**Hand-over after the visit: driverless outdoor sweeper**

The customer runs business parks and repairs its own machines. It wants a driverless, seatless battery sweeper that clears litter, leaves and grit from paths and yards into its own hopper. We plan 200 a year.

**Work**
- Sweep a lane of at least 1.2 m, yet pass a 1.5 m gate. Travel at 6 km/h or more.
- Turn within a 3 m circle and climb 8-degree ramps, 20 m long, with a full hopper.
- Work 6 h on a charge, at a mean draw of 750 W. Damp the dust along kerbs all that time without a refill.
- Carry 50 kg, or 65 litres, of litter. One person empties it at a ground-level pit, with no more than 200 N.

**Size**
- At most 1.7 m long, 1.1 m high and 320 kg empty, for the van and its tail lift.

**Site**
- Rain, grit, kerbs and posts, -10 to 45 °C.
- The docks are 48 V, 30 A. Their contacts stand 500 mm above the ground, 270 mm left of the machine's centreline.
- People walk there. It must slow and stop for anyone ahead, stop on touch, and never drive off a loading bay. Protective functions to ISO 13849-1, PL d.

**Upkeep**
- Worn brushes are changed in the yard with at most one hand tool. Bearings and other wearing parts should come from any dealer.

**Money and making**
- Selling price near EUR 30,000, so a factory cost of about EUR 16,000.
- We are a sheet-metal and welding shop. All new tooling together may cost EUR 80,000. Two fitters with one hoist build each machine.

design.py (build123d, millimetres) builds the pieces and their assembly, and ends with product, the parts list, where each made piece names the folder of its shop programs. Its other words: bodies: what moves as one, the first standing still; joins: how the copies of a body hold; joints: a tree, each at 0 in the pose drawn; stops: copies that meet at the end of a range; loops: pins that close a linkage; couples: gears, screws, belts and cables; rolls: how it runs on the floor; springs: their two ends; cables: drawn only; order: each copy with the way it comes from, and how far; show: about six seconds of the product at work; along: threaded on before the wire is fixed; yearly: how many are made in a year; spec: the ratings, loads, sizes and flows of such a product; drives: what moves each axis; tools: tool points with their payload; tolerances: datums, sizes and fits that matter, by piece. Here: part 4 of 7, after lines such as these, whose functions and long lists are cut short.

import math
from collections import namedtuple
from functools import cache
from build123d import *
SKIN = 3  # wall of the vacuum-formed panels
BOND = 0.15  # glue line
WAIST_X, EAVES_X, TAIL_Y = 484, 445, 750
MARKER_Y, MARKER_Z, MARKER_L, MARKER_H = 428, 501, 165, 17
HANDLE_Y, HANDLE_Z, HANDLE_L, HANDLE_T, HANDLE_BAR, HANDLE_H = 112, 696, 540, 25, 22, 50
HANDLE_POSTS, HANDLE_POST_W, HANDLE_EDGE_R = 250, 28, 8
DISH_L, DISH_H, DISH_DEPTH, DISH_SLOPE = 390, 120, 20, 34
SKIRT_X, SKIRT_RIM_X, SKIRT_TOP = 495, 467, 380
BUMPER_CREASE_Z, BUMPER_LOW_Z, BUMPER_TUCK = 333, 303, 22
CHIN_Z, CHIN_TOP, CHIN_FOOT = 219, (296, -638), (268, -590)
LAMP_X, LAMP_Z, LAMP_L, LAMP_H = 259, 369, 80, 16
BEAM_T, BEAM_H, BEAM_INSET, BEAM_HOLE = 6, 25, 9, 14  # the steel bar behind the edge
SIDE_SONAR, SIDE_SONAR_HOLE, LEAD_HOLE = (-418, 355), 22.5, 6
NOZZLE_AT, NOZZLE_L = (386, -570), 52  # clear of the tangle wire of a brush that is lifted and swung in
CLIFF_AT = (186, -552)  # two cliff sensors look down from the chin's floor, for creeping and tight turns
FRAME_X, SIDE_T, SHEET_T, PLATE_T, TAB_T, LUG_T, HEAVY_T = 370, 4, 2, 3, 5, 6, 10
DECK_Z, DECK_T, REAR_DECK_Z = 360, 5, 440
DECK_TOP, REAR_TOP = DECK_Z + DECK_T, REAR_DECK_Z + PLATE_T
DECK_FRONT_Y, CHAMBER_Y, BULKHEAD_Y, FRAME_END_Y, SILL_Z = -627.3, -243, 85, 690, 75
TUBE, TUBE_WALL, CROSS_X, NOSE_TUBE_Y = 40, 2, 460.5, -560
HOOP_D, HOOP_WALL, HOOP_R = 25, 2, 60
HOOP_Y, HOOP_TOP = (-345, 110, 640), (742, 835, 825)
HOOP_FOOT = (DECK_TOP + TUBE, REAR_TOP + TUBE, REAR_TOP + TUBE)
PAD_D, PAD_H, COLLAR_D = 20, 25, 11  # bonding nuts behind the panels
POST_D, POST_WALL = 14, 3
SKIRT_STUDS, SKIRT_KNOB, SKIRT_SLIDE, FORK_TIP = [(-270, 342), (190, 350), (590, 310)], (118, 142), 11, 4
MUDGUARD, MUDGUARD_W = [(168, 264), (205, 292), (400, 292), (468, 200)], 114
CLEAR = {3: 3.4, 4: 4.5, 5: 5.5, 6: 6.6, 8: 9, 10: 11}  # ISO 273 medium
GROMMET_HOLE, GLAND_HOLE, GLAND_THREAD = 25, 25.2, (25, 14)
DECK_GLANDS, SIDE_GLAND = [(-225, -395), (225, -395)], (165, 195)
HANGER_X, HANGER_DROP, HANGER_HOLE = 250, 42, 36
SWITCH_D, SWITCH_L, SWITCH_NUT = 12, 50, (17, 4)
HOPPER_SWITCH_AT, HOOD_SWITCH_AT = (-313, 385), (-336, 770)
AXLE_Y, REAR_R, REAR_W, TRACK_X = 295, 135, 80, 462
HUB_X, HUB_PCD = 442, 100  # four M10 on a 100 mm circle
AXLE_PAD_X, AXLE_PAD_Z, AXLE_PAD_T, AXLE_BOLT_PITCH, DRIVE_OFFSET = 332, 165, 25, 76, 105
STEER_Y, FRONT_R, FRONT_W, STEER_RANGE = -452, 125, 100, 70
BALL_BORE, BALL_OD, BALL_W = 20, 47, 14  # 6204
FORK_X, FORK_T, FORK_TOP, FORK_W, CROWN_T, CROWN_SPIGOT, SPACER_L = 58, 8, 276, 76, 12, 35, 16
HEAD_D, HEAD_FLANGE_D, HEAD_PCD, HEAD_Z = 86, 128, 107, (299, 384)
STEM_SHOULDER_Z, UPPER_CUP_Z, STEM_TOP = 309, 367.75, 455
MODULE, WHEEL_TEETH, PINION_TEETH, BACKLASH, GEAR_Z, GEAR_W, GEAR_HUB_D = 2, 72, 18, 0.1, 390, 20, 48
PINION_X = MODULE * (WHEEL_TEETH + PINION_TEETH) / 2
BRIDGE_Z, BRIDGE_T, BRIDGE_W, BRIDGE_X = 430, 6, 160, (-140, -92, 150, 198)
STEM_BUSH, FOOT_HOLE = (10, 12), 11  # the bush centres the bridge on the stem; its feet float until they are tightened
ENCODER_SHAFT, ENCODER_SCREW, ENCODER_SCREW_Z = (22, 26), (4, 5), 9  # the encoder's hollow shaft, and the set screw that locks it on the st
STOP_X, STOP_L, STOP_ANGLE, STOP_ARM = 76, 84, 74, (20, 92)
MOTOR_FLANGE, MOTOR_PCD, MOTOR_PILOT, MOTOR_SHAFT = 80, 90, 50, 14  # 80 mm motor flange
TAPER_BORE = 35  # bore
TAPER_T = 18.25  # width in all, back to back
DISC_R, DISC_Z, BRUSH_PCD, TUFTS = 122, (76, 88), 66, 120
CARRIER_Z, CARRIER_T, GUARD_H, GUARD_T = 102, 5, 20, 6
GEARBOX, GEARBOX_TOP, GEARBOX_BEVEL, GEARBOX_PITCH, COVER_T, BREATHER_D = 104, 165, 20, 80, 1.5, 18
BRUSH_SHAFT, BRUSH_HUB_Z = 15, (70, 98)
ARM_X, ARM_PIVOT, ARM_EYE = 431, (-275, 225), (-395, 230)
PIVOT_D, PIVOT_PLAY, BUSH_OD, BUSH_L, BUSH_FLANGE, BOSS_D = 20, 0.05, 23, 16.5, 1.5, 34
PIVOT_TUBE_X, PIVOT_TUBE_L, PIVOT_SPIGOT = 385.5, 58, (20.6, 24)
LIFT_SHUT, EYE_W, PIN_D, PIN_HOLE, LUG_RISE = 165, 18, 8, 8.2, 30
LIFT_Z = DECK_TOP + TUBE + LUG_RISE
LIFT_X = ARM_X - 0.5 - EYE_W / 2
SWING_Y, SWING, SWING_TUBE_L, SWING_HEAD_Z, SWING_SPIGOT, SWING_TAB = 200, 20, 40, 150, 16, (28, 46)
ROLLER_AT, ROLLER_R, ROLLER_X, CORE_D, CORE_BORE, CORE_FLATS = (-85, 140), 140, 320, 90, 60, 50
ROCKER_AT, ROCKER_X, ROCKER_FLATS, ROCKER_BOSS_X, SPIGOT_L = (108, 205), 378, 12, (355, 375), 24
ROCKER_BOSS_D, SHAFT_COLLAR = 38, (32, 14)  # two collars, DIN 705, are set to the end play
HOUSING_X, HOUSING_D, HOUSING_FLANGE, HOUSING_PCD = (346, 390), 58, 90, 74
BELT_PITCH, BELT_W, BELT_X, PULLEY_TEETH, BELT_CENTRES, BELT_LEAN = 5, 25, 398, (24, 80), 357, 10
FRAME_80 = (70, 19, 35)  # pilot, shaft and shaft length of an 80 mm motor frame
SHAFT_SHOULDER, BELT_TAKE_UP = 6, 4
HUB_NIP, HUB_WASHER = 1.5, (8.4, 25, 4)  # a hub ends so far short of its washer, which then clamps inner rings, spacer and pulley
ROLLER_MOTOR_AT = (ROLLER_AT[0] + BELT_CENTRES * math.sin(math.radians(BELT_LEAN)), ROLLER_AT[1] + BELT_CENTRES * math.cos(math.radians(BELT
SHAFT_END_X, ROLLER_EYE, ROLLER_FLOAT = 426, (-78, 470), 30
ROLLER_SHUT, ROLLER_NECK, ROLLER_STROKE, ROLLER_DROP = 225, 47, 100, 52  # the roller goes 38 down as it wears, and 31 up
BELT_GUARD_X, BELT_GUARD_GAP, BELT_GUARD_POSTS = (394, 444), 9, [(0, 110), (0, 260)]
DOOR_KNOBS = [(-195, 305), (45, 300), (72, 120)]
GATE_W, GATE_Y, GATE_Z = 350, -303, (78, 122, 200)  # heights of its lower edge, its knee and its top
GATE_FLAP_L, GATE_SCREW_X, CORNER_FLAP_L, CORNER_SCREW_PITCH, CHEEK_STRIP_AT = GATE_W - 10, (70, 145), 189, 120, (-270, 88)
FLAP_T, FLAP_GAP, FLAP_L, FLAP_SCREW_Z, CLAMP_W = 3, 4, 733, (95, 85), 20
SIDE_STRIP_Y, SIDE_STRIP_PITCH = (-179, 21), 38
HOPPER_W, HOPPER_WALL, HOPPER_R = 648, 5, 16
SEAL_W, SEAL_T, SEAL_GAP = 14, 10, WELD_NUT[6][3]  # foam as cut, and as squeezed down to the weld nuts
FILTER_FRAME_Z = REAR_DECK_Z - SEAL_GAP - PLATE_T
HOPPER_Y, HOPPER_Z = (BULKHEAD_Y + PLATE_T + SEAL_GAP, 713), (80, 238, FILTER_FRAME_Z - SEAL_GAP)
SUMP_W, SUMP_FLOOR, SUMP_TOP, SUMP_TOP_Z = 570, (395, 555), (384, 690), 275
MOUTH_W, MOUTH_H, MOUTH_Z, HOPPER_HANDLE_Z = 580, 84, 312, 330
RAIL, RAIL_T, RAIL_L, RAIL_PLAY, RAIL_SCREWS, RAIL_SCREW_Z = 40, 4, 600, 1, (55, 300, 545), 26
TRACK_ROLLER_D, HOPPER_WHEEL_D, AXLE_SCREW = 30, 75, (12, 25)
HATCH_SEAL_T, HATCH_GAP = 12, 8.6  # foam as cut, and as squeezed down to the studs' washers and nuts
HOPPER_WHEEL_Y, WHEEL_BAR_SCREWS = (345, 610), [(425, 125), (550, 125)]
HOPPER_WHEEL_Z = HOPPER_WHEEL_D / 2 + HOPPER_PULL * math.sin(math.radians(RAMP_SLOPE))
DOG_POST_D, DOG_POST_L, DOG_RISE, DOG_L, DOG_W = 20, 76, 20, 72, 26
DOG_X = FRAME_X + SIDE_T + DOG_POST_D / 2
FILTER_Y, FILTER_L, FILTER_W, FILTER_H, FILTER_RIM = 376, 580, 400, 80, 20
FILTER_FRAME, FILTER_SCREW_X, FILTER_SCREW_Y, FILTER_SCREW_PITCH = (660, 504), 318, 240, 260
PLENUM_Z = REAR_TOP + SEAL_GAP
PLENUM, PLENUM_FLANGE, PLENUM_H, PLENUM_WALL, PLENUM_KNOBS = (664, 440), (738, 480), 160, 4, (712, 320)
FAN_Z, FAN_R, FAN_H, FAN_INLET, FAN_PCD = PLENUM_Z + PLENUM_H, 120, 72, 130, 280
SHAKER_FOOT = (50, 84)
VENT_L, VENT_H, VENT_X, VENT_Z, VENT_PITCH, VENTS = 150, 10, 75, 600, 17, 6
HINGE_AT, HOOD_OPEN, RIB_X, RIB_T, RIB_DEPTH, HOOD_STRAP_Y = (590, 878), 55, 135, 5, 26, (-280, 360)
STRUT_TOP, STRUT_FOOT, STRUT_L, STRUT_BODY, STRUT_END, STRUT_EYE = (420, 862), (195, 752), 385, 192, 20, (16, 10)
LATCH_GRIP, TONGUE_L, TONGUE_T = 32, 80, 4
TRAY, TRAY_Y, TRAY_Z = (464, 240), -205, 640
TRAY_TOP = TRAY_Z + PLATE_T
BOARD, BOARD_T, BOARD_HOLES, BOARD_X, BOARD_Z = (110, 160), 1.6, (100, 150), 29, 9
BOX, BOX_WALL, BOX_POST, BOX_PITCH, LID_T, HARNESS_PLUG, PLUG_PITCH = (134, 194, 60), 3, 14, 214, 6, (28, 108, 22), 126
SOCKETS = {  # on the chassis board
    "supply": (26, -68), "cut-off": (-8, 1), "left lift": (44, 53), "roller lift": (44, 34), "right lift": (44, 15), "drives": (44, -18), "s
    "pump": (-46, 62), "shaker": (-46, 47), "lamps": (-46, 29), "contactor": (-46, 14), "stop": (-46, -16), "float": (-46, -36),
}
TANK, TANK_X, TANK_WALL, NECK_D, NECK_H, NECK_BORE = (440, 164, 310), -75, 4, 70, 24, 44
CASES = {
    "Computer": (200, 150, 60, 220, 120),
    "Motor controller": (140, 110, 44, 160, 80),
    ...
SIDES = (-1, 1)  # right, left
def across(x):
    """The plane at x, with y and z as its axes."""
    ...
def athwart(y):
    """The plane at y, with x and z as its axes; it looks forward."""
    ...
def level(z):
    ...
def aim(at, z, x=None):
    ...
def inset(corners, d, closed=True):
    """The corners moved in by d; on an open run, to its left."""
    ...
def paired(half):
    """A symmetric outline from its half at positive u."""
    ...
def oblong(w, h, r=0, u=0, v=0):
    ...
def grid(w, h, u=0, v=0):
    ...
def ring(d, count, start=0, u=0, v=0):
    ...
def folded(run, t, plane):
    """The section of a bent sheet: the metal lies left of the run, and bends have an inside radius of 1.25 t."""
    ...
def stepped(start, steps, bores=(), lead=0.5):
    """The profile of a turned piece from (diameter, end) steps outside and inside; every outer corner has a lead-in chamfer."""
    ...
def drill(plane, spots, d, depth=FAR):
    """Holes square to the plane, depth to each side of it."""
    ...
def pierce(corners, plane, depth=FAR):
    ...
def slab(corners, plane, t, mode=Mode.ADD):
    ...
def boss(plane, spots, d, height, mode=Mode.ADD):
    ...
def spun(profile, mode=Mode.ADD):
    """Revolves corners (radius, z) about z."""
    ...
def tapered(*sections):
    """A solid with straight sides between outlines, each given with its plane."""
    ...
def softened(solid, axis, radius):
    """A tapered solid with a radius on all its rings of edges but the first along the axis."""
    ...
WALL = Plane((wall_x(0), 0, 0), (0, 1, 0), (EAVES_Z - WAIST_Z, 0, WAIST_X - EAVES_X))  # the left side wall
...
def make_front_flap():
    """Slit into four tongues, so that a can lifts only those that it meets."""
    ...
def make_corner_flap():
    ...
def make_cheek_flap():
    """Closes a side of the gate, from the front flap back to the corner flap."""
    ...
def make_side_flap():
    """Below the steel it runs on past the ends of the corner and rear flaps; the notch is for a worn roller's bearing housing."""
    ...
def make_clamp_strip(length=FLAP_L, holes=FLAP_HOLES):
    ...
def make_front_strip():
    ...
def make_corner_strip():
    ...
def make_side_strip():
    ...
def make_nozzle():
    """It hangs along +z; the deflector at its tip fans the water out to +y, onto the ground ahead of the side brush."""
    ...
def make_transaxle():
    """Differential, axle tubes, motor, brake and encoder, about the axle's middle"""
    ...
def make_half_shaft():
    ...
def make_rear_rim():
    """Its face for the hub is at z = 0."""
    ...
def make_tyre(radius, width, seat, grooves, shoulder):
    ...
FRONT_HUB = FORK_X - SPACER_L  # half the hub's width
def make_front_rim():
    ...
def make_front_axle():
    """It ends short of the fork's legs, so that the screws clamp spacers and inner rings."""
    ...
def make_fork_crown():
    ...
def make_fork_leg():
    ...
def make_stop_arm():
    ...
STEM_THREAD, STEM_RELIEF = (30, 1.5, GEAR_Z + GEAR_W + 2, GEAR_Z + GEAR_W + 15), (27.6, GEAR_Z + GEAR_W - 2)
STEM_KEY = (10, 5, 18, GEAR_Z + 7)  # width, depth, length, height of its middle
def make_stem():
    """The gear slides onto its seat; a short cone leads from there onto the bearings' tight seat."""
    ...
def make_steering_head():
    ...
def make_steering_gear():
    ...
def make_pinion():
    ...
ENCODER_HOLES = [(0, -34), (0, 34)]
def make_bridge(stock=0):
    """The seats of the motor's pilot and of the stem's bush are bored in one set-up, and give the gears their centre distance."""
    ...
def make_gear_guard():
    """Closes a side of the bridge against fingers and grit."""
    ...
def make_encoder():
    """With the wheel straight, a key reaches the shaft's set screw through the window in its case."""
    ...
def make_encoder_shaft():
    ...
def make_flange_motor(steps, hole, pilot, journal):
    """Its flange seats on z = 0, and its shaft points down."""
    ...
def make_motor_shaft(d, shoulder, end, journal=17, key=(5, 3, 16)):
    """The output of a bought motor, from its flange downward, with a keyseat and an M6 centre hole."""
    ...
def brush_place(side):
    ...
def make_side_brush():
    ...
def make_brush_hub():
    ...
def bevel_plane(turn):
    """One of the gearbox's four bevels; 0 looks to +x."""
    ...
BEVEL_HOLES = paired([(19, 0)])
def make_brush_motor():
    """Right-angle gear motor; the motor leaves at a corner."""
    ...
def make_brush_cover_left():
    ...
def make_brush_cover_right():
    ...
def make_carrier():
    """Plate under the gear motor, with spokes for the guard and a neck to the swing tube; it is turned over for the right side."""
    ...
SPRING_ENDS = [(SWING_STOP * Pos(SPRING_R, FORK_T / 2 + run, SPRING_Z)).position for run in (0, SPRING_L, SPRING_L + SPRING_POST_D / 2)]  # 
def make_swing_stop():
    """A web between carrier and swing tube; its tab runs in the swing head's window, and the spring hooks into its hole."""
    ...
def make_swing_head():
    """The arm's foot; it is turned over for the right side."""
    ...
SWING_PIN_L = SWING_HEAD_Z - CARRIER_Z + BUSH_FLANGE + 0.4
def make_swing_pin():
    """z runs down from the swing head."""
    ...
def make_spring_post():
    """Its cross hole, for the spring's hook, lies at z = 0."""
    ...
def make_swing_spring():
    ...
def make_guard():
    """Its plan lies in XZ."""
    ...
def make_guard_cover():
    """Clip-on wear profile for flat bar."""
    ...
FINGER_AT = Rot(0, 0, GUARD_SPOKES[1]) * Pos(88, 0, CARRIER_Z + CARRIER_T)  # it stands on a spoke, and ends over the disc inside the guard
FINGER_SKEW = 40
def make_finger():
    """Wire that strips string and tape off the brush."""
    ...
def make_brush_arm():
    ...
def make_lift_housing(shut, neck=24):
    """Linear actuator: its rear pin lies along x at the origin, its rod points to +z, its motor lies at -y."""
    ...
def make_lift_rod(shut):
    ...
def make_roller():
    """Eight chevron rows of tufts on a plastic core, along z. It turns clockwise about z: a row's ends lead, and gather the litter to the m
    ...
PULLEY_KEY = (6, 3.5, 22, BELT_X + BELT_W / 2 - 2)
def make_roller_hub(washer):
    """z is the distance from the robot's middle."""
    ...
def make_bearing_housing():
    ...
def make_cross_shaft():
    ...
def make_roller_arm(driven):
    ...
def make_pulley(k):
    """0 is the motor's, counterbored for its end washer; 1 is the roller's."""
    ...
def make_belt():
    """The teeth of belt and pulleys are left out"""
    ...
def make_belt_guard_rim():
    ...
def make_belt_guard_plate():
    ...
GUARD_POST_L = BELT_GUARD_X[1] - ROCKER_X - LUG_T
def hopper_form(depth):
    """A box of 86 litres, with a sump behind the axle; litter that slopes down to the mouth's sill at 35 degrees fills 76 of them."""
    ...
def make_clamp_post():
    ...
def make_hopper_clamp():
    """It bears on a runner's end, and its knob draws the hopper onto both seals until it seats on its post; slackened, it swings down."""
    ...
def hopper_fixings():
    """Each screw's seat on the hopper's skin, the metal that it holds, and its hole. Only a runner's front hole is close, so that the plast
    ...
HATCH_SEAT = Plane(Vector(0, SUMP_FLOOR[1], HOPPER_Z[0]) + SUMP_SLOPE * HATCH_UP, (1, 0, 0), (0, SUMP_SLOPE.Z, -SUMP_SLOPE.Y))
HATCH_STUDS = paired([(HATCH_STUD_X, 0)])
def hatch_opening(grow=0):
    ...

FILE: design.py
def make_hopper():
    """It is rolled to the pit on its wheels. With the hatch off it is lifted by its mouth and tips back on the rear pair, so that shelf and sump run out."""
    with BuildPart() as hopper:
        add(hopper_form(0))
        add(hopper_form(HOPPER_WALL), mode=Mode.SUBTRACT)
        pierce(dust_opening(), level(HOPPER_Z[2]), 10)
        pierce(mouth(), athwart(HOPPER_Y[0]), 10)
        pierce(hatch_opening(), HATCH_SEAT, 10)
        drill(HATCH_SEAT, HATCH_STUDS, CLEAR[6], 10)
        drill(athwart(HOPPER_Y[1]), paired([(HANDLE_POSTS / 2, HOPPER_HANDLE_Z)]), CLEAR[6], 10)
        for seat, _, d in hopper_fixings():
            drill(Plane(seat), [(0, 0)], d, 8)
    return hopper.part


def make_seal(inner, outer, t):
    with BuildPart() as seal:
        slab(outer, Plane.XY, t)
        pierce(inner, Plane.XY)
    return seal.part


def make_mouth_seal():
    return make_seal(mouth(), mouth(SEAL_W), SEAL_T)


def make_hatch_seal():
    return make_seal(hatch_opening(), hatch_opening(SEAL_W), HATCH_SEAL_T)


def make_hopper_seal():
    return make_seal(dust_opening(), dust_opening(SEAL_W), SEAL_T)


def make_filter_seal():
    """It bridges the gap between the filter's rim and the deck."""
    return make_seal(dust_opening(), dust_opening(FILTER_RIM + SEAL_W), SEAL_T)


def make_plenum_seal():
    return make_seal(oblong(*PLENUM, 30), inset(oblong(*PLENUM, 30), -SEAL_W), SEAL_T)


def make_filter_frame():
    """With the hopper out and five thumb screws undone, it slides off its ledges and the filter comes down."""
    with BuildPart() as frame:
        slab(oblong(*FILTER_FRAME, 20, 0, FILTER_Y), Plane.XY, PLATE_T)
        pierce(dust_opening(), Plane.XY)
        drill(Plane.XY, FILTER_HOLES, CLEAR[6])
    return frame.part


def make_filter():
    """Panel filter with 60 pleats, 3.3 square metres."""
    inner, pleats = FILTER_L - 2 * FILTER_RIM, 60
    zigzag = [(inner * (k / (2 * pleats) - 0.5), 2.8 + (FILTER_H - 8) * (k % 2)) for k in range(2 * pleats + 1)]
    with BuildPart() as panel:
        slab(oblong(FILTER_L, FILTER_W), Plane.XY, FILTER_H)
        pierce(oblong(inner - 1, FILTER_W - 2 * FILTER_RIM), Plane.XY)
        slab(zigzag + [(x, z + 5) for x, z in reversed(zigzag)], athwart(FILTER_W / 2 - 10), FILTER_W - 20)
    return panel.part


SHAKER_SCREWS = [(0, -34), (0, 34)]


def make_shaker_frame():
    """The filter is pressed up against it; its middle swings with the shaker and beats the pleats."""
    half = FILTER_L / 2 + 4
    with BuildPart() as frame:
        extrude(folded(paired([(-FILTER_SCREW_X - 9, 0), (-half, 0), (-half, FILTER_H - PLATE_T)]), PLATE_T, athwart(0)), 65, both=True)
        drill(Plane.XY, [(x, y - FILTER_Y) for x, y in SHAKER_HOLES], CLEAR[6])
        drill(Plane.XY, paired([(115, 0), (215, 0)]), 80)
        drill(Plane.XY, SHAKER_SCREWS, CLEAR[6])
    return frame.part


def make_shaker_pad():
    with BuildPart() as pad:
        slab(oblong(*SHAKER_FOOT, 6), Plane.XY, LUG_T)
        drill(Plane.XY, SHAKER_SCREWS, 5)
    return pad.part


SHAKER_AXIS_Z = 27


def make_shaker_motor():
    with BuildPart() as motor:
        slab(oblong(*SHAKER_FOOT, 6), Plane.XY, 6)
        boss(across(-40), [(0, SHAKER_AXIS_Z)], 46, 80)
        drill(across(40), [(0, SHAKER_AXIS_Z)], 8.1, 30)
        drill(Plane.XY, SHAKER_SCREWS, CLEAR[5])
    return motor.part


def make_shaker_weight():
    with BuildPart() as weight:
        boss(across(10.1), [(0, SHAKER_AXIS_Z)], 8, 44)
        boss(across(42), [(0, SHAKER_AXIS_Z - 7)], 28, 12)
    return weight.part


FAN_DUCT = TAIL_Y - 7 - FILTER_Y


def make_fan_housing():
    with BuildPart() as fan:
        spun(stepped(0, [(2 * FAN_R, FAN_H), (86, FAN_H + 80)]))
        slab(oblong(90, FAN_DUCT, 0, VENT_X - 1, FAN_DUCT / 2), Plane.XY, FAN_H)
        for angle in (0, 135, 225):
            slab(oblong(50, 24, 8, FAN_PCD / 2 - 13), Plane(Rot(0, 0, angle - 15)), 12)
        boss(level(2), [(0, 0)], 2 * FAN_R - 4, FAN_H - 4, Mode.SUBTRACT)
        slab(oblong(86, FAN_DUCT + 2, 0, VENT_X - 1, FAN_DUCT / 2), level(2), FAN_H - 4, Mode.SUBTRACT)
        drill(Plane.XY, [(0, 0)], FAN_INLET, 5)
        drill(level(FAN_H), [(0, 0)], 12.1, 40)
        drill(Plane.XY, FAN_HOLES, CLEAR[6], 13)
    return fan.part


FAN_HOLES = [ring(FAN_PCD, 1, angle - 15)[0] for angle in (0, 135, 225)]


@cache
def make_fan_nut():
    with BuildPart() as nut:
        spun(stepped(-6, [(10, -1.5), (PAD_D, 0), (7.9, PLENUM_WALL - 0.3)], [(6, PLENUM_WALL - 0.3)], 0))
    return nut.part


def make_impeller():
    """It turns anticlockwise about z; its blades lean backward."""
    with BuildPart() as impeller:
        spun(stepped(FAN_H - 10, [(200, FAN_H - 7), (12, FAN_H + 39.9)], lead=0))
        for k in range(9):
            slab([(56.5, -1.5), (90.5, -35.5), (92, -34), (58, 0)], Plane(Rot(0, 0, 40 * k)).offset(8), FAN_H - 18)
        spun(oblong(44, 2, 0, 78, 7))
    return impeller.part

def plenum_form(depth):
    steps = inset([(90, PLENUM_H), (62, PLENUM_H), (14, PLENUM_H - 32), (6, PLENUM_H - 46), (-0.5, -10)], depth, False)
    return softened(tapered(*((oblong(PLENUM[0] - 2 * d, PLENUM[1] - 2 * d, 30 - depth), level(z)) for d, z, _ in steps[1:])), Axis.Z, 12 - depth)


PLENUM_GROMMET = (-190, 0)


def make_filter_cover():
    with BuildPart() as cover:
        add(plenum_form(0))
        split(bisect_by=Plane.XY)
        slab(oblong(*PLENUM_FLANGE, 20), Plane.XY, PLENUM_WALL)
        fillet(cover.faces().filter_by(Plane.XY).sort_by(Axis.Z)[1].inner_wires()[0].edges(), 2)
        add(plenum_form(PLENUM_WALL), mode=Mode.SUBTRACT)
        drill(Plane.XY, [(0, 0)], FAN_INLET)
        drill(Plane.XY, [PLENUM_GROMMET], GROMMET_HOLE)
        drill(Plane.XY, FAN_HOLES + grid(*PLENUM_KNOBS), 8)
    return cover.part


# ---------------------------------------------------------------- places


def outward(side, x, y, z):
    """On an axis across the robot, with z pointing out of that side and y up."""
    return aim((side * x, y, z), (side, 0, 0), (0, side, 0))


def at_rear(spot, inside=0):
    return aim((spot[0], TAIL_Y - inside, spot[1]), (0, 1, 0), (-1, 0, 0))


def plug(name, k=0, u=0, row=1):
    """Where a lead enters a bought box, and the way that it leaves."""
    place = Plane(CASE_PLACES[name][k])
    return [tuple(place.from_local_coords((u, row * plug_y(name), CASES[name][2] + rise))) for rise in (4, 22)]


def header(name, rises=(0, 18)):
    """The same for the pins of the harness plug that lead to a socket of the chassis board."""
    x, y = SOCKETS[name]
    return [tuple((BOARD_BOX * Pos(x / 6, y / 1.4, BOX[2] + LID_T + HARNESS_PLUG[2] + rise)).position) for rise in rises]


def stub(place, length=20):
    """The same at a place, along its z."""
    return [tuple(place.position), tuple((place * Pos(0, 0, length)).position)]


FLIP = Rot(180, 0, 0)
STEER, PINION_AT = Pos(0, STEER_Y, 0), Pos(PINION_X, STEER_Y, 0) * Rot(0, 0, 180 / PINION_TEETH)
FAN, SHAKER = Pos(0, FILTER_Y, FAN_Z), Pos(0, FILTER_Y, REAR_DECK_Z + FILTER_H + PLATE_T + LUG_T)
BOARD_BOX, TANK_AT = Pos(BOARD_X, TRAY_Y, TRAY_TOP), Pos(TANK_X, 0, DECK_TOP)
FLAPS = [(FRONT_FLAP, GATE_HOLES), (REAR_FLAP, FLAP_HOLES), *((place, CORNER_HOLES) for place in CORNER_FLAPS)]
CHAMBER_SIDES = list(zip(SIDES, (FRAME_X + SIDE_T, FRAME_X)))  # the inner faces of the door and of the left side plate
ROLLER_LIFT_X, ROLLER_LIFT_Y = ROCKER_X - 0.5 - EYE_W / 2, ROLLER_EYE[0] - math.sqrt((ROLLER_SHUT + ROLLER_DROP) ** 2 - (ROLLER_EYE[1] - LIFT_Z) ** 2)
ROLLER_LIFT_WAY, HOPPER_WAY = Vector(0, ROLLER_EYE[0] - ROLLER_LIFT_Y, ROLLER_EYE[1] - LIFT_Z).normalized(), Plane(RAMP).y_dir
STRUT_WAY = Vector(0, STRUT_TOP[0] - STRUT_FOOT[0], STRUT_TOP[1] - STRUT_FOOT[1]).normalized()
PINS = {  # shoulder screws: the shoulder's length, and the places of the heads
    "Shoulder screw": (25, [*(outward(s, ARM_X, ARM_EYE[0], LIFT_Z) for s in SIDES), outward(1, ROCKER_X - 25, ROLLER_LIFT_Y, LIFT_Z) * FLIP, outward(1, ROCKER_X + LUG_T + 0.3, *ROLLER_EYE)]),
    "Arm screw": (30, [outward(s, ARM_X + HEAVY_T + 0.7, *ARM_EYE) for s in SIDES]),
    "Strut screw": (16, [outward(s, RIB_X + 15.8, *spot) for spot in (STRUT_FOOT, STRUT_TOP) for s in SIDES]),
    "Hinge screw": (12, [outward(s, RIB_X + RIB_T + 0.5, *HINGE_AT) for s in SIDES]),
}
BELT = outward(1, 0, *ROLLER_AT) * Rot(0, 0, -BELT_LEAN)
DOGS = [RAMP * aim((s * DOG_X, RAIL_L, DOG_RISE), (0, 1, 0), (-s, 0, 0)) for s in SIDES]
TRACK_AXLES = [outward(s, FRAME_X, *spot) * FLIP for s in SIDES for spot in TRACK_SPOTS]
HOPPER_AXLES = [outward(s, SUMP_W / 2, y, HOPPER_WHEEL_Z) * FLIP for s in SIDES for y in HOPPER_WHEEL_Y]
GLIDE_SEATS = [outward(s, FRAME_X, *spot) * FLIP for s in SIDES for spot in GLIDE_SPOTS]
HATCH_STUD_SEATS = [HATCH_SEAT.location * Pos(*spot) for spot in HATCH_STUDS]
SKIRT_SEATS = [aim((s * (SKIRT_X - SKIN - PAD_H), *spot), (s, 0, 0), (0, 0, -1) if spot == SKIRT_KNOB else (0, 1, 0)) for s in SIDES for spot in (*SKIRT_STUDS, SKIRT_KNOB)]
SWING_PINS = [brush_place(s) * Pos(0, SWING_Y, SWING_HEAD_Z) * FLIP for s in SIDES]
NOZZLES = [hanging(s, NOZZLE_AT, BUMPER_LOW_Z).location for s in SIDES]
CLIFF_SENSORS = [hanging(s, CLIFF_AT, CHIN_Z - SWITCH_NUT[1]).location for s in SIDES]
HANGERS = [aim((s * HANGER_X, HOOP_Y[1] - SHEET_T / 2, HOOP_TOP[1] - HANGER_DROP), (0, -1, 0), (1, 0, 0)) for s in SIDES]
GLANDS = [*((Pos(*spot, DECK_TOP), DECK_T) for spot in DECK_GLANDS), (outward(-1, FRAME_X, *SIDE_GLAND) * FLIP, SIDE_T)]
HOOD_SWITCH = outward(1, RIB_X + RIB_T + 2.5, *HOOD_SWITCH_AT) * FLIP
HOPPER_SWITCH = aim((HOPPER_SWITCH_AT[0], BULKHEAD_Y + PLATE_T + SWITCH_NUT[1], HOPPER_SWITCH_AT[1]), (0, 1, 0))
CASE_SCREWS = {
    "tray": case_screws(*TRAY_CASES) + [BOARD_BOX * Pos(*spot, 4) for spot in BOX_SCREWS],
    "right controller": case_screws("Motor controller")[:4],
    "left controller": case_screws("Motor controller")[4:],
    "deck": case_screws(*DECK_CASES, "Safety radar"),
    "encoder": [STEER * Pos(*spot, BRIDGE_Z + BRIDGE_T + 4) for spot in ENCODER_HOLES],
    "shaker": [SHAKER * Pos(*spot, 6) for spot in SHAKER_SCREWS],
    "lid": [BOARD_BOX * Pos(*spot, BOX[2] + LID_T) for spot in LID_SCREWS],
    "plug": [BOARD_BOX * Pos(*spot, BOX[2] + LID_T + 4) for spot in PLUG_SCREWS],
    "tail": [at_rear(spot, -4) for spot in TAIL_SCREWS],
}
WELD_NUTS = [  # the plate, the thread, and the places on its face
    ("Deck-1", 8, [Pos(*spot, DECK_Z) * FLIP for spot in BRIDGE_HOLES + BATTERY_HOLES]),
    ("Deck-1", 6, [Pos(*spot, DECK_Z) * FLIP for spot in BRACKET_HOLES + TANK_HOLES]),
    ("Chamber wall-1", 6, [place * aim((x, SHEET_T, z), (0, 1, 0)) for place in CORNER_FLAPS for x, z in CORNER_HOLES]),
    ("Gate hood-1", 6, [aim((x, GATE_Y, z), (0, 1, 0)) for x, z in GATE_HOLES]),
    *((f"Gate cheek-{k}", 6, [outward(s, GATE_W / 2 + SHEET_T, *spot) for spot in CHEEK_HOLES]) for k, s in enumerate(SIDES, 1)),
    ("Bulkhead-1", 6, [aim((x, BULKHEAD_Y, z), (0, -1, 0)) for x, z in FLAP_HOLES]),
    ("Right side plate-1", 6, [outward(-1, FRAME_X, *spot) * FLIP for spot in DOOR_KNOBS]),
    ("Left side plate-1", 6, [outward(1, FRAME_X + SIDE_T, *spot) for spot in SIDE_FLAP_HOLES]),
    ("Roller door-1", 6, [outward(-1, FRAME_X + SIDE_T + SHEET_T, *spot) for spot in SIDE_FLAP_HOLES]),
    ("Rear deck-1", 6, [Pos(*spot, REAR_DECK_Z) * FLIP for spot in SHAKER_HOLES + FILTER_HOLES]),
    ("Rear deck-1", 6, [Pos(*spot, REAR_TOP) for spot in PLENUM_HOLES]),
    *((f"Axle bracket-{k}", 10, [Pos(s * AXLE_PAD_X, AXLE_Y + v * AXLE_BOLT_PITCH / 2, AXLE_PAD_Z + LUG_T) for v in SIDES]) for k, s in enumerate(SIDES, 1)),
    *((f"{hand} side plate-1", 10, [outward(s, FRAME_X + SIDE_T, *spot) for spot in TRACK_SPOTS]) for hand, s in zip(("Right", "Left"), SIDES)),
    *((f"Wheel bar-{k}", 10, [outward(s, SUMP_W / 2 + SIDE_T, y, HOPPER_WHEEL_Z) for y in HOPPER_WHEEL_Y]) for k, s in enumerate(SIDES, 1)),
    *((plate, 5, [place * Pos(0, 0, -4 - PLATE_T) * FLIP for place in CASE_SCREWS[held]])
      for plate, held in (("Electronics tray-1", "tray"), ("Controller bracket-1", "right controller"), ("Controller bracket-2", "left controller"))),
]


def weld_nut_places(thread):
    return [place for _, d, places in WELD_NUTS if d == thread for place in places]


PIVOT_ENDS = [*(outward(s, PIVOT_TUBE_X + PIVOT_TUBE_L + BUSH_FLANGE + 0.4, *ARM_PIVOT) for s in SIDES), *(outward(s, ROCKER_X + LUG_T, *ROCKER_AT) for s in SIDES[::-1])]
SWING_ENDS, MOTOR_END = [place * Pos(0, 0, SWING_PIN_L) for place in SWING_PINS], outward(1, ROCKER_X + FRAME_80[2] + 0.5, *ROLLER_MOTOR_AT)
SHAFT_ENDS = [*(brush_place(s) * Pos(0, 0, BRUSH_HUB_Z[0]) * FLIP for s in SIDES), PINION_AT * Pos(0, 0, GEAR_Z - 1) * FLIP]
HUB_ENDS = [outward(-1, HOUSING_X[1], *ROLLER_AT), outward(1, SHAFT_END_X, *ROLLER_AT)]
BALL_PLACES = [*(outward(s, FRONT_HUB - BALL_W, STEER_Y, FRONT_R) for s in SIDES), *(outward(s, x, *ROLLER_AT) for s in SIDES for x in (HOUSING_X[0], HOUSING_X[1] - BALL_W))]
TAPER_PLACES = [STEER * Pos(0, 0, STEM_SHOULDER_Z + TAPER_T) * FLIP, STEER * Pos(0, 0, UPPER_CUP_Z)]
PADS = [handed(all_seats()[k].pads[hole], s) for k, hole, _ in MOUNTS for s in SIDES]
PAD_SCREWS = [pad.offset(-PAD_H - TAB_T - 2 * all_seats()[MOUNTS[n // 2][0]].slack) for n, pad in enumerate(PADS)]
ROLLER_MOTOR = outward(1, ROCKER_X, *ROLLER_MOTOR_AT) * FLIP
COLLARS = [aim((s * (ROCKER_BOSS_X[0] - 0.2 - SHAFT_COLLAR[1] / 2), *ROCKER_AT), (1, 0, 0), (0, 0, -1)) for s in SIDES]


def gearbox_place(side):
    return brush_place(side) * Rot(0, 0, 0 if side > 0 else -90)


def swing_place(side, spot):
    """At a spot of the left brush unit, or at its image on the right, with x along the swing stop."""
    x, y, z = spot
    return brush_place(side) * Pos(side * x, y, z) * Rot(0, 0, 90 + side * (90 + SWING / 2))


def spring_hooks(side):
    return [swing_place(side, end).position for end in SPRING_ENDS[:2]]


def over(side):
    """Turns a flat piece over for the right side."""
    return Rot(0, 0 if side > 0 else 180, 0)


if __name__ == "__main__":
    straps = [handed(tab.face, s).location for tab in all_seats() for s in SIDES]
    dishes = [handed(WALL.offset(-DISH_DEPTH), s) for s in SIDES]
    handles = [(p.location * Pos(HANDLE_Y, s * HANDLE_Z, 0), SKIN + BOND) for s, p in zip(SIDES, dishes)] + [(aim((0, HOPPER_Y[1], HOPPER_HANDLE_Z), (0, 1, 0), (1, 0, 0)), HOPPER_WALL)]
    backings = [place * Pos(0, 0, -wall) * FLIP for place, wall in handles]
    handle_ends = [place * Pos(s * HANDLE_POSTS / 2, 0, HEAVY_T) for place in backings for s in SIDES]
    motor_slots = [outward(1, ROCKER_X + LUG_T, *spot) for spot in ring(MOTOR_PCD, 4, 45, *ROLLER_MOTOR_AT)]
    cover_seats = [Pos(*spot, PLENUM_Z + PLENUM_WALL) for spot in PLENUM_HOLES]
    hopper_seats = [seat * Pos(0, 0, -HOPPER_WALL) * FLIP for seat, *_ in hopper_fixings()]
    buffers = [place for s in SIDES for place in (aim((0, s * TANK[1] / 2, 0), (0, s, 0), (1, 0, 0)), aim((s * TANK[0] / 2, TANK_STRAP_Y, 0), (s, 0, 0), (0, 0, 1)))]
    latch = latch_seat().location * Rot(0, 0, 180)
    sonars = [pocket_seat(s).location * POCKET_FLOOR.location for s in SIDES]
    side_sonars = [flank_seat(s, *SIDE_SONAR).location for s in SIDES]
    panel_nuts = [latch * Pos(0, 0, -SKIN - 3.2) * FLIP, *(at_rear(spot, SKIN) * FLIP for spot in REAR_HOLES), *(place * Pos(0, 0, -2) * FLIP for place in sonars),
                  *(place * Pos(0, 0, -SKIN) * FLIP for place in side_sonars), nose_stop_seat().location * Pos(0, 0, -SKIN) * FLIP]
    flap_screws = [place * aim((u, -FLAP_T - PLATE_T, z), (0, -1, 0)) for place, holes in FLAPS for u, z in holes]
    flap_screws += [outward(s, x - FLAP_T - PLATE_T, *spot) * FLIP for s, x in CHAMBER_SIDES for spot in SIDE_FLAP_HOLES]
    flap_screws += [outward(s, GATE_W / 2 - FLAP_T - PLATE_T, *spot) * FLIP for s in SIDES for spot in CHEEK_HOLES]
    handle, pocket, rail, bracket, stop, pin, hinge_lug, rib = make_handle(), make_pocket(), make_hopper_rail(), make_axle_bracket(), make_steering_stop(), make_pivot_pin(), make_hinge_lug(), make_hood_rib()
    rocker_boss, pivot_tube, half_shaft, rear_rim, rear_tyre = make_rocker_boss(), make_bush_housing(PIVOT_TUBE_L), make_half_shaft(), make_rear_rim(), make_tyre(REAR_R, REAR_W, 78, (-13, 13), 16)
    brush, brush_hub, brush_motor, carrier, guard, finger, arm = make_side_brush(), make_brush_hub(), make_brush_motor(), make_carrier(), make_guard(), make_finger(), make_brush_arm()
    brush_shaft = make_motor_shaft(BRUSH_SHAFT, CARRIER_Z + CARRIER_T - BRUSH_HUB_Z[1], CARRIER_Z + CARRIER_T - BRUSH_HUB_Z[0] - 0.5, 20)
    housing, nozzle, cup, cone, strut_body, strut_rod = make_bearing_housing(), make_nozzle(), make_taper_outer_ring(), make_taper_inner_ring(), make_strut_body(), make_strut_rod()
    side_flap, side_strip = make_side_flap(), make_side_strip()
    swing_tube, swing_spring = make_bush_housing(SWING_TUBE_L), make_swing_spring()
    hood_stop, strut_lug, hanger, backing, clamp_post, clamp = make_hood_stop(), make_strut_lug(), make_cable_hanger(), make_backing_bar(), make_clamp_post(), make_hopper_clamp()
    gear_guard, bumper_lamp, pod_lamp, marker = make_gear_guard(), make_lamp(LAMP_L, LAMP_H, 5), make_lamp(52, 26, 3), make_lamp(MARKER_L, MARKER_H, 5)
    assembly = Compound(children=[
        Pos(0, 0, DECK_Z) * make_deck(),  # Deck-1
        Pos(-FRAME_X - SIDE_T, 0, 0) * make_side_plate(True),  # Right side plate-1
        Pos(FRAME_X, 0, 0) * make_side_plate(False),  # Left side plate-1
        make_chamber_wall(),  # Chamber wall-1
        make_gate_hood(),  # Gate hood-1
        *[Pos(s * (GATE_W + SHEET_T) / 2, 0, 0) * make_gate_cheek() for s in SIDES],  # Gate cheek
        Pos(0, BULKHEAD_Y, 0) * make_bulkhead(),  # Bulkhead-1
        Pos(0, 0, REAR_DECK_Z) * make_rear_deck(),  # Rear deck-1
        Pos(0, BULKHEAD_Y, MOUTH_Z - MOUTH_H / 2) * make_sill_plate(),  # Sill plate-1
        Pos(0, 0, DECK_TOP) * make_doubler(),  # Deck doubler-1
        make_tail_bracket(),  # Tail bracket-1
        *[Pos(k * FILTER_SCREW_PITCH, BULKHEAD_Y + PLATE_T, FILTER_FRAME_Z) * make_filter_ledge() for k in (-1, 0, 1)],  # Filter ledge
        *[Pos(s * (FRAME_X + SIDE_T + MUDGUARD_W / 2), 0, 0) * make_mudguard() for s in SIDES],  # Mudguard
        *[Pos(0, 0, DECK_TOP + TUBE + TAB_T / 2) * over(s) * make_radar_shelf() for s in SIDES],  # Radar shelf
        make_radar_stand(),  # Radar stand-1
        Pos(0, 0, DECK_Z - BEAM_H / 2) * Rot(-90, 0, 0) * make_bumper_beam(),  # Bumper beam-1
        *[place * make_cliff_bracket() for place in LOOKOUTS],  # Cliff bracket
        *[Pos(0, y, z - TUBE / 2) * make_box_tube(2 * CROSS_X) for y, z in zip(HOOP_Y, HOOP_FOOT)],  # Cross tube
        Pos(0, NOSE_TUBE_Y, DECK_TOP + TUBE / 2) * make_box_tube(2 * FRAME_X),  # Nose tube-1
        *[Pos(s * (FRAME_X - TUBE / 2), BULKHEAD_Y - MAIN_RAIL_L / 2, DECK_TOP + TUBE / 2) * Rot(0, 0, 90) * make_box_tube(MAIN_RAIL_L) for s in SIDES],  # Main tube
        *[Pos(s * (FRAME_X - TUBE / 2), (NOSE_TUBE_Y + HOOP_Y[0]) / 2, DECK_TOP + TUBE / 2) * Rot(0, 0, 90) * make_box_tube(NOSE_RAIL_L) for s in SIDES],  # Short tube
        *[RAMP * Pos(s * HOPPER_W / 2, RAIL_L / 2, 0) * Rot(0, 0, -90 * s) * rail for s in SIDES],  # Hopper runner
        *[Pos(s * (SUMP_W + SIDE_T) / 2, 0, 0) * make_wheel_bar() for s in SIDES],  # Wheel bar
        *[place * make_small_wheel(TRACK_ROLLER_D) for place in TRACK_AXLES],  # Track roller
        *[place * make_small_wheel(HOPPER_WHEEL_D) for place in HOPPER_AXLES],  # Hopper wheel
        *[place * make_axle_screw() for place in TRACK_AXLES + HOPPER_AXLES],  # Axle screw
        *[Pos(s * AXLE_PAD_X, AXLE_Y, AXLE_PAD_Z) * Rot(0, 0, 90 - 90 * s) * bracket for s in SIDES],  # Axle bracket
        *[outward(s, ROCKER_BOSS_X[0], *ROCKER_AT) * rocker_boss for s in SIDES],  # Bush housing
        *[outward(s, FRAME_X, *ARM_PIVOT) * pin for s in SIDES],  # Pivot pin
        outward(1, -FRAME_X, *ARM_PIVOT) * make_ring(HOOP_D - 2 * HOOP_WALL, HOOP_D, 2 * FRAME_X),  # Pivot brace-1
        *[place * clamp_post for place in DOGS],  # Clamp post
        *[place * make_weld_nut(5) for place in weld_nut_places(5)],  # M5 weld nut
        *[place * make_weld_nut(6) for place in weld_nut_places(6)],  # M6 weld nut
        *[place * make_weld_nut(8) for place in weld_nut_places(8)],  # M8 weld nut
        *[place * make_weld_nut(10) for place in weld_nut_places(10)],  # M10 weld nut
        *[place * make_skirt_bracket() for place in SKIRT_SEATS],  # Skirt bracket
        *[STEER * Pos(s * (STOP_X + FORK_T / 2), 0, 0) * stop for s in SIDES],  # Steering stop
        *[Pos(s * (LIFT_X - EYE_W / 2 - 0.5 - LUG_T / 2), ARM_EYE[0], LIFT_Z) * make_lug() for s in SIDES],  # Lug
        Pos(ROLLER_LIFT_X - EYE_W / 2 - 0.5 - LUG_T / 2, ROLLER_LIFT_Y, LIFT_Z) * Rot(0, 0, 180) * make_lug(),  # Lug-3
        Pos(0, HOOP_Y[0], 0) * make_hoop(0),  # Front hoop-1
        Pos(0, HOOP_Y[1], 0) * make_hoop(1),  # Middle hoop-1
        Pos(0, HOOP_Y[2], 0) * make_hoop(2),  # Rear hoop-1
        *[place * make_strap() for place in straps],  # Panel tab
        *[Pos(s * (RIB_X - 0.5 - LUG_T / 2), 0, 0) * hinge_lug for s in SIDES],  # Hinge lug
        *[outward(s, RIB_X - 0.5 - LUG_T, *HOOD_STOP_AT) * hood_stop for s in SIDES],  # Hood stop
        *[Pos(s * (RIB_X + RIB_T / 2), 0, 0) * strut_lug for s in SIDES],  # Strut lug
        Pos(HOOD_SWITCH.position.X + SWITCH_NUT[1] + PLATE_T / 2, 0, 0) * make_switch_bracket(),  # Switch bracket-1
        *[place * hanger for place in HANGERS],  # Cable hanger
        *[place * backing for place in backings],  # Backing bar
        Pos(16 - TONGUE_L, 0, 0) * make_striker(),  # Striker-1
        Pos(0, AXLE_Y, REAR_R) * make_transaxle(),  # Transaxle-1
        *[outward(s, HUB_X, AXLE_Y, REAR_R) * half_shaft for s in SIDES],  # Half shaft
        *[outward(s, HUB_X, AXLE_Y, REAR_R) * rear_rim for s in SIDES],  # Rear rim
        *[outward(s, TRACK_X, AXLE_Y, REAR_R) * rear_tyre for s in SIDES],  # Rear tyre
        *[outward(s, HUB_X + 6, *spot) * make_screw("Wheel bolt") for s in SIDES for spot in ring(HUB_PCD, 4, 45, AXLE_Y, REAR_R)],  # Wheel bolt
        *[Pos(*spot, AXLE_PAD_Z - AXLE_PAD_T) * FLIP * make_screw("Axle bolt") for spot in grid(2 * AXLE_PAD_X, AXLE_BOLT_PITCH, 0, AXLE_Y)],  # Axle bolt
        STEER * make_steering_head(),  # Steering head-1
        *[STEER * Pos(*spot, DECK_TOP + HEAVY_T) * make_screw("Head screw") for spot in ring(HEAD_PCD, 4, 45)],  # Head screw
        *[place * cup for place in TAPER_PLACES],  # Taper bearing cup
        *[place * cone for place in TAPER_PLACES],  # Taper bearing cone
        STEER * Pos(0, 0, HEAD_Z[0] + 0.5) * make_lip_seal(),  # Stem seal-1
        STEER * make_stem(),  # Steering stem-1
        STEER * make_fork_crown(),  # Fork crown-1
        *[STEER * Pos(s * (FORK_X + FORK_T / 2), 0, 0) * make_fork_leg() for s in SIDES],  # Fork leg
        STEER * Pos(0, 0, FORK_TOP) * make_stop_arm(),  # Stop arm-1
        STEER * Pos(TAPER_BORE / 2 - STEM_KEY[1], 0, STEM_KEY[3]) * make_key(STEM_KEY[0], 8, STEM_KEY[2]),  # Stem key-1
        STEER * Pos(0, 0, GEAR_Z) * make_steering_gear(),  # Steering gear-1
        STEER * Pos(0, 0, GEAR_Z + GEAR_W) * make_nut(STEM_THREAD[0], 46, 12),  # Stem nut-1

        STEER * make_bridge(),  # Steering bridge-1
        *[STEER * Pos(0, s * (BRIDGE_W + SHEET_T) / 2, 0) * gear_guard for s in SIDES],  # Gear guard
        STEER * Pos(0, 0, BRIDGE_Z) * make_ring(*STEM_BUSH, BRIDGE_T),  # Stem bush-1
        *[Pos(*spot, DECK_TOP + BRIDGE_T) * make_ring(8.4, 23, 4) for spot in BRIDGE_HOLES],  # Bridge washer
        *[Pos(*spot, DECK_TOP + BRIDGE_T + 4) * make_screw("Bridge screw") for spot in BRIDGE_HOLES],  # Bridge screw
        Pos(PINION_X, STEER_Y, BRIDGE_Z + BRIDGE_T) * make_flange_motor([(62, 72), (60, 165)], CLEAR[6], MOTOR_PILOT, 17),  # Steering motor-1
        PINION_AT * Pos(0, 0, BRIDGE_Z + BRIDGE_T) * make_motor_shaft(MOTOR_SHAFT, BRIDGE_Z + BRIDGE_T - GEAR_Z - GEAR_W - 1, BRIDGE_Z + BRIDGE_T - GEAR_Z + 0.5),  # Steering motor shaft-1
        PINION_AT * Pos(0, 0, GEAR_Z - 1) * make_pinion(),  # Steering pinion-1
        STEER * Pos(0, 0, BRIDGE_Z + BRIDGE_T) * make_encoder(),  # Steering encoder-1
        STEER * Pos(0, 0, BRIDGE_Z + BRIDGE_T) * make_encoder_shaft(),  # Encoder shaft-1
        STEER * aim((-(STEM_BUSH[0] - PIVOT_PLAY) / 2 - ENCODER_SCREW[1], 0, BRIDGE_Z + BRIDGE_T + ENCODER_SCREW_Z), (-1, 0, 0)) * make_set_screw(*ENCODER_SCREW),  # Encoder set screw-1
        outward(1, 0, STEER_Y, FRONT_R) * make_front_axle(),  # Front axle-1
        outward(1, 0, STEER_Y, FRONT_R) * make_front_rim(),  # Front rim-1
        outward(1, 0, STEER_Y, FRONT_R) * make_tyre(FRONT_R, FRONT_W, 80, (-21, 0, 21), 24),  # Front tyre-1
        *[outward(s, FORK_X + FORK_T, STEER_Y, FRONT_R) * make_screw("Fork screw") for s in SIDES],  # Fork screw
        *[place * make_ball_inner_ring() for place in BALL_PLACES],  # Bearing inner ring
        *[place * make_ball_outer_ring() for place in BALL_PLACES],  # Bearing outer ring
        *[outward(s, *at) * make_bearing_spacer() for at in ((FRONT_HUB, STEER_Y, FRONT_R), (HOUSING_X[0] + BALL_W, *ROLLER_AT)) for s in SIDES],  # Bearing spacer
        *[outward(s, PIVOT_TUBE_X, *ARM_PIVOT) * pivot_tube for s in SIDES],  # Pivot tube
        *[Pos(s * (ARM_X + HEAVY_T / 2), 0, 0) * arm for s in SIDES],  # Brush arm
        *[brush_place(s) * Pos(0, 0, CARRIER_Z + CARRIER_T / 2) * over(s) * carrier for s in SIDES],  # Motor carrier
        *[brush_place(s) * Pos(0, 0, SWING_HEAD_Z + LUG_T / 2) * over(s) * make_swing_head() for s in SIDES],  # Swing head
        *[place * make_swing_pin() for place in SWING_PINS],  # Swing pin
        *[brush_place(s) * Pos(0, SWING_Y, CARRIER_Z) * swing_tube for s in SIDES],  # Swing tube
        *[swing_place(s, (0, SWING_Y, 0)) * make_swing_stop() for s in SIDES],  # Swing stop
        *[swing_place(s, SPRING_ENDS[2]) * make_spring_post() for s in SIDES],  # Spring post
        *[aim(a, b - a) * swing_spring for a, b in map(spring_hooks, SIDES)],  # Swing spring
        *[brush_place(s) * Pos(0, 0, CARRIER_Z) * over(s) * Rot(-90, 0, 0) * guard for s in SIDES],  # Brush guard
        *[brush_place(s) * Pos(0, 0, CARRIER_Z) * over(s) * Rot(-90, 0, 0) * make_guard_cover() for s in SIDES],  # Guard cover
        *[gearbox_place(s) * FINGER_AT * Rot(0, 0, -s * FINGER_SKEW) * finger for s in SIDES],  # Tangle wire
        *[gearbox_place(s) * brush_motor for s in SIDES],  # Brush motor
        *[brush_place(s) * Pos(0, 0, CARRIER_Z + CARRIER_T) * brush_shaft for s in SIDES],  # Brush motor shaft
        *[brush_place(s) * Pos(*spot, CARRIER_Z) * FLIP * make_screw("Gearbox screw") for s in SIDES for spot in grid(GEARBOX_PITCH, GEARBOX_PITCH)],  # Gearbox screw
        brush_place(-1) * make_brush_cover_right(),  # Right drive cover-1
        brush_place(1) * make_brush_cover_left(),  # Left drive cover-1
        *[gearbox_place(s) * bevel_plane(turn).location * Pos(*spot, COVER_T) * make_screw("Cover screw") for s in SIDES for turn in (0, -90) for spot in BEVEL_HOLES],  # Cover screw
        *[brush_place(s) * brush_hub for s in SIDES],  # Brush hub
        *[brush_place(s) * brush for s in SIDES],  # Side brush
        *[brush_place(s) * Pos(*spot, DISC_Z[0]) * FLIP * make_screw("Brush screw") for s in SIDES for spot in ring(BRUSH_PCD, 3, 60)],  # Brush screw
        *[outward(s, PIVOT_TUBE_X, *ARM_PIVOT) * end * make_bush() for s in SIDES for end in (FLIP, Pos(0, 0, PIVOT_TUBE_L))],  # Bush
        *[outward(s, ROCKER_BOSS_X[1], *ROCKER_AT) * make_bush() for s in SIDES],  # Bush
        *[brush_place(s) * Pos(0, SWING_Y, CARRIER_Z) * end * make_bush() for s in SIDES for end in (FLIP, Pos(0, 0, SWING_TUBE_L))],  # Bush
        *[place * make_shaft_collar() for place in COLLARS],  # Shaft collar
        *[place * aim((PIVOT_D / 2 - PIVOT_PLAY / 2 + 8, 0, 0), (1, 0, 0)) * make_set_screw() for place in COLLARS],  # Set screw
        *[place * make_ring(10.5, 30, 2.5) for place in PIVOT_ENDS + SWING_ENDS],  # Pivot washer
        *[place * Pos(0, 0, 2.5) * make_screw("Pivot screw") for place in PIVOT_ENDS[:3]],  # Pivot screw
        PIVOT_ENDS[3] * Pos(0, 0, 2.5) * make_star_knob(10),  # Idler knob-1
        *[place * Pos(0, 0, 2.5) * make_screw("Swing screw") for place in SWING_ENDS],  # Swing screw
        *[brush_place(s) * Pos(BRUSH_SHAFT / 2 - 3, 0, sum(BRUSH_HUB_Z) / 2 + 0.25) * make_key(5, 5, 16) for s in SIDES],  # Motor key
        PINION_AT * Pos(MOTOR_SHAFT / 2 - 3, 0, GEAR_Z + GEAR_W / 2 + 0.25) * make_key(5, 5, 16),  # Motor key-3
        *[place * make_ring(6.4, 18, 1.6) for place in SHAFT_ENDS + handle_ends + motor_slots + cover_seats + hopper_seats],  # Washer
        *[place * Pos(0, 0, 1.6) * make_screw("Shaft screw") for place in SHAFT_ENDS],  # Shaft screw
        MOTOR_END * make_ring(6.6, 22, 2),  # Pulley washer-1
        MOTOR_END * Pos(0, 0, 2) * make_screw("Shaft screw"),  # Shaft screw-4
        *[aim((s * LIFT_X, ARM_EYE[0], LIFT_Z), (0, 0, -1), (-1, 0, 0)) * make_lift_housing(LIFT_SHUT) for s in SIDES],  # Lift actuator
        aim((ROLLER_LIFT_X, ROLLER_LIFT_Y, LIFT_Z), ROLLER_LIFT_WAY, (1, 0, 0)) * make_lift_housing(ROLLER_SHUT, ROLLER_NECK),  # Roller lift actuator-1
        *[aim((s * LIFT_X, *ARM_EYE), (0, 0, -1), (-1, 0, 0)) * make_lift_rod(LIFT_SHUT) for s in SIDES],  # Lift rod
        aim((ROLLER_LIFT_X, *ROLLER_EYE), ROLLER_LIFT_WAY, (1, 0, 0)) * make_lift_rod(ROLLER_SHUT),  # Roller lift rod-1
        *[place * make_shoulder_screw(PINS["Shoulder screw"][0]) for place in PINS["Shoulder screw"][1]],  # Shoulder screw
        *[place * make_shoulder_screw(PINS["Arm screw"][0]) for place in PINS["Arm screw"][1]],  # Arm screw
        *[place * make_shoulder_screw(PINS["Strut screw"][0]) for place in PINS["Strut screw"][1]],  # Strut screw
        *[place * make_shoulder_screw(PINS["Hinge screw"][0]) for place in PINS["Hinge screw"][1]],  # Hinge screw
        *[place * Pos(0, 0, -length) * FLIP * make_nut(6, 10, 7) for length, places in PINS.values() for place in places],  # Lock nut
        *[place * Pos(0, 0, 1.6) * make_nut(6, 10, 7) for place in hopper_seats],  # Lock nut
        outward(1, 0, *ROCKER_AT) * make_cross_shaft(),  # Cross shaft-1
        Pos(-ROCKER_X - LUG_T, 0, 0) * make_roller_arm(False),  # Idler arm-1
        Pos(ROCKER_X, 0, 0) * make_roller_arm(True),  # Drive arm-1
        *[outward(s, 0, *ROLLER_AT) * housing for s in SIDES],  # Bearing housing
        *[outward(s, HOUSING_X[1], *spot) * make_screw("Housing screw") for s in SIDES for spot in ring(HOUSING_PCD, 3, 90, *ROLLER_AT)],  # Housing screw
        outward(-1, 0, *ROLLER_AT) * make_roller_hub(HOUSING_X[1]),  # Idler hub-1
        outward(1, 0, *ROLLER_AT) * make_roller_hub(SHAFT_END_X),  # Drive hub-1
        outward(1, 0, *ROLLER_AT) * make_roller(),  # Roller brush-1
        outward(1, PULLEY_KEY[3], *ROLLER_AT) * Pos(BALL_BORE / 2 - PULLEY_KEY[1], 0, 0) * make_key(6, 6, PULLEY_KEY[2]),  # Pulley key-1
        outward(1, ROCKER_X + (SHAFT_SHOULDER + FRAME_80[2]) / 2, *ROLLER_MOTOR_AT) * Pos(FRAME_80[1] / 2 - PULLEY_KEY[1], 0, 0) * make_key(6, 6, PULLEY_KEY[2]),  # Pulley key-2
        *[place * make_ring(*HUB_WASHER) for place in HUB_ENDS],  # Hub washer
        *[place * Pos(0, 0, HUB_WASHER[2]) * make_screw("Hub screw") for place in HUB_ENDS],  # Hub screw
        ROLLER_MOTOR * make_flange_motor([(76, 142), (60, 160)], 6, FRAME_80[0], 25),  # Roller motor-1
        ROLLER_MOTOR * make_motor_shaft(FRAME_80[1], SHAFT_SHOULDER, FRAME_80[2], 25, PULLEY_KEY[:3]),  # Roller motor shaft-1
        *[Pos(*spot, BRIDGE_Z + BRIDGE_T + 7) * make_screw("Motor screw") for spot in ring(MOTOR_PCD, 4, 45, PINION_X, STEER_Y)],  # Motor screw
        *[place * Pos(0, 0, 1.6) * make_screw("Motor screw") for place in motor_slots],  # Motor screw
        outward(1, 0, *ROLLER_MOTOR_AT) * make_pulley(0),  # Motor pulley-1
        outward(1, 0, *ROLLER_AT) * make_pulley(1),  # Roller pulley-1
        BELT * make_belt(),  # Toothed belt-1
        BELT * make_belt_guard_plate(),  # Belt guard plate-1
        BELT * make_belt_guard_rim(),  # Belt guard rim-1
        *[BELT * Pos(*spot, ROCKER_X + LUG_T) * make_ring(POST_D - 2 * POST_WALL, POST_D, GUARD_POST_L) for spot in BELT_GUARD_POSTS],  # Guard post
        *[BELT * Pos(*spot, BELT_GUARD_X[1] + SHEET_T) * make_screw("Guard screw") for spot in BELT_GUARD_POSTS],  # Guard screw
        Pos(-FRAME_X - SIDE_T - SHEET_T, 0, 0) * make_roller_door(),  # Roller door-1
        *[outward(-1, FRAME_X + SIDE_T + SHEET_T, *spot) * make_star_knob(6) for spot in DOOR_KNOBS],  # Star knob
        *[place * Pos(0, 0, 1.6) * make_star_knob(6) for place in cover_seats],  # Star knob
        *[place * Pos(0, 0, -PLATE_T) * FLIP * make_star_knob(6) for place in SKIRT_SEATS[3::4]],  # Star knob
        FRONT_FLAP * make_front_flap(),  # Front flap-1
        *[place * make_corner_flap() for place in CORNER_FLAPS],  # Corner flap
        *[Pos(s * (GATE_W - FLAP_T) / 2, 0, 0) * make_cheek_flap() for s in SIDES],  # Cheek flap
        REAR_FLAP * make_flap(),  # Rear flap-1
        *[Pos(s * (x - FLAP_T / 2), 0, 0) * side_flap for s, x in CHAMBER_SIDES],  # Side flap
        REAR_FLAP * make_clamp_strip(),  # Long clamp strip-1
        FRONT_FLAP * make_front_strip(),  # Front clamp strip-1
        *[place * make_corner_strip() for place in CORNER_FLAPS],  # Corner clamp strip
        *[outward(s, x - FLAP_T, y, FLAP_SCREW_Z[1]) * FLIP * side_strip for s, x in CHAMBER_SIDES for y in SIDE_STRIP_Y],  # Short clamp strip
        *[outward(s, GATE_W / 2 - FLAP_T, *CHEEK_STRIP_AT) * FLIP * side_strip for s in SIDES],  # Short clamp strip
        *[place * make_screw("Flap screw") for place in flap_screws],  # Flap screw
        *[place * nozzle for place in NOZZLES],  # Spray nozzle
        make_hopper(),  # Hopper-1
        Pos(0, HOPPER_Y[0], 0) * make_sensor_flag(),  # Sensor flag-1
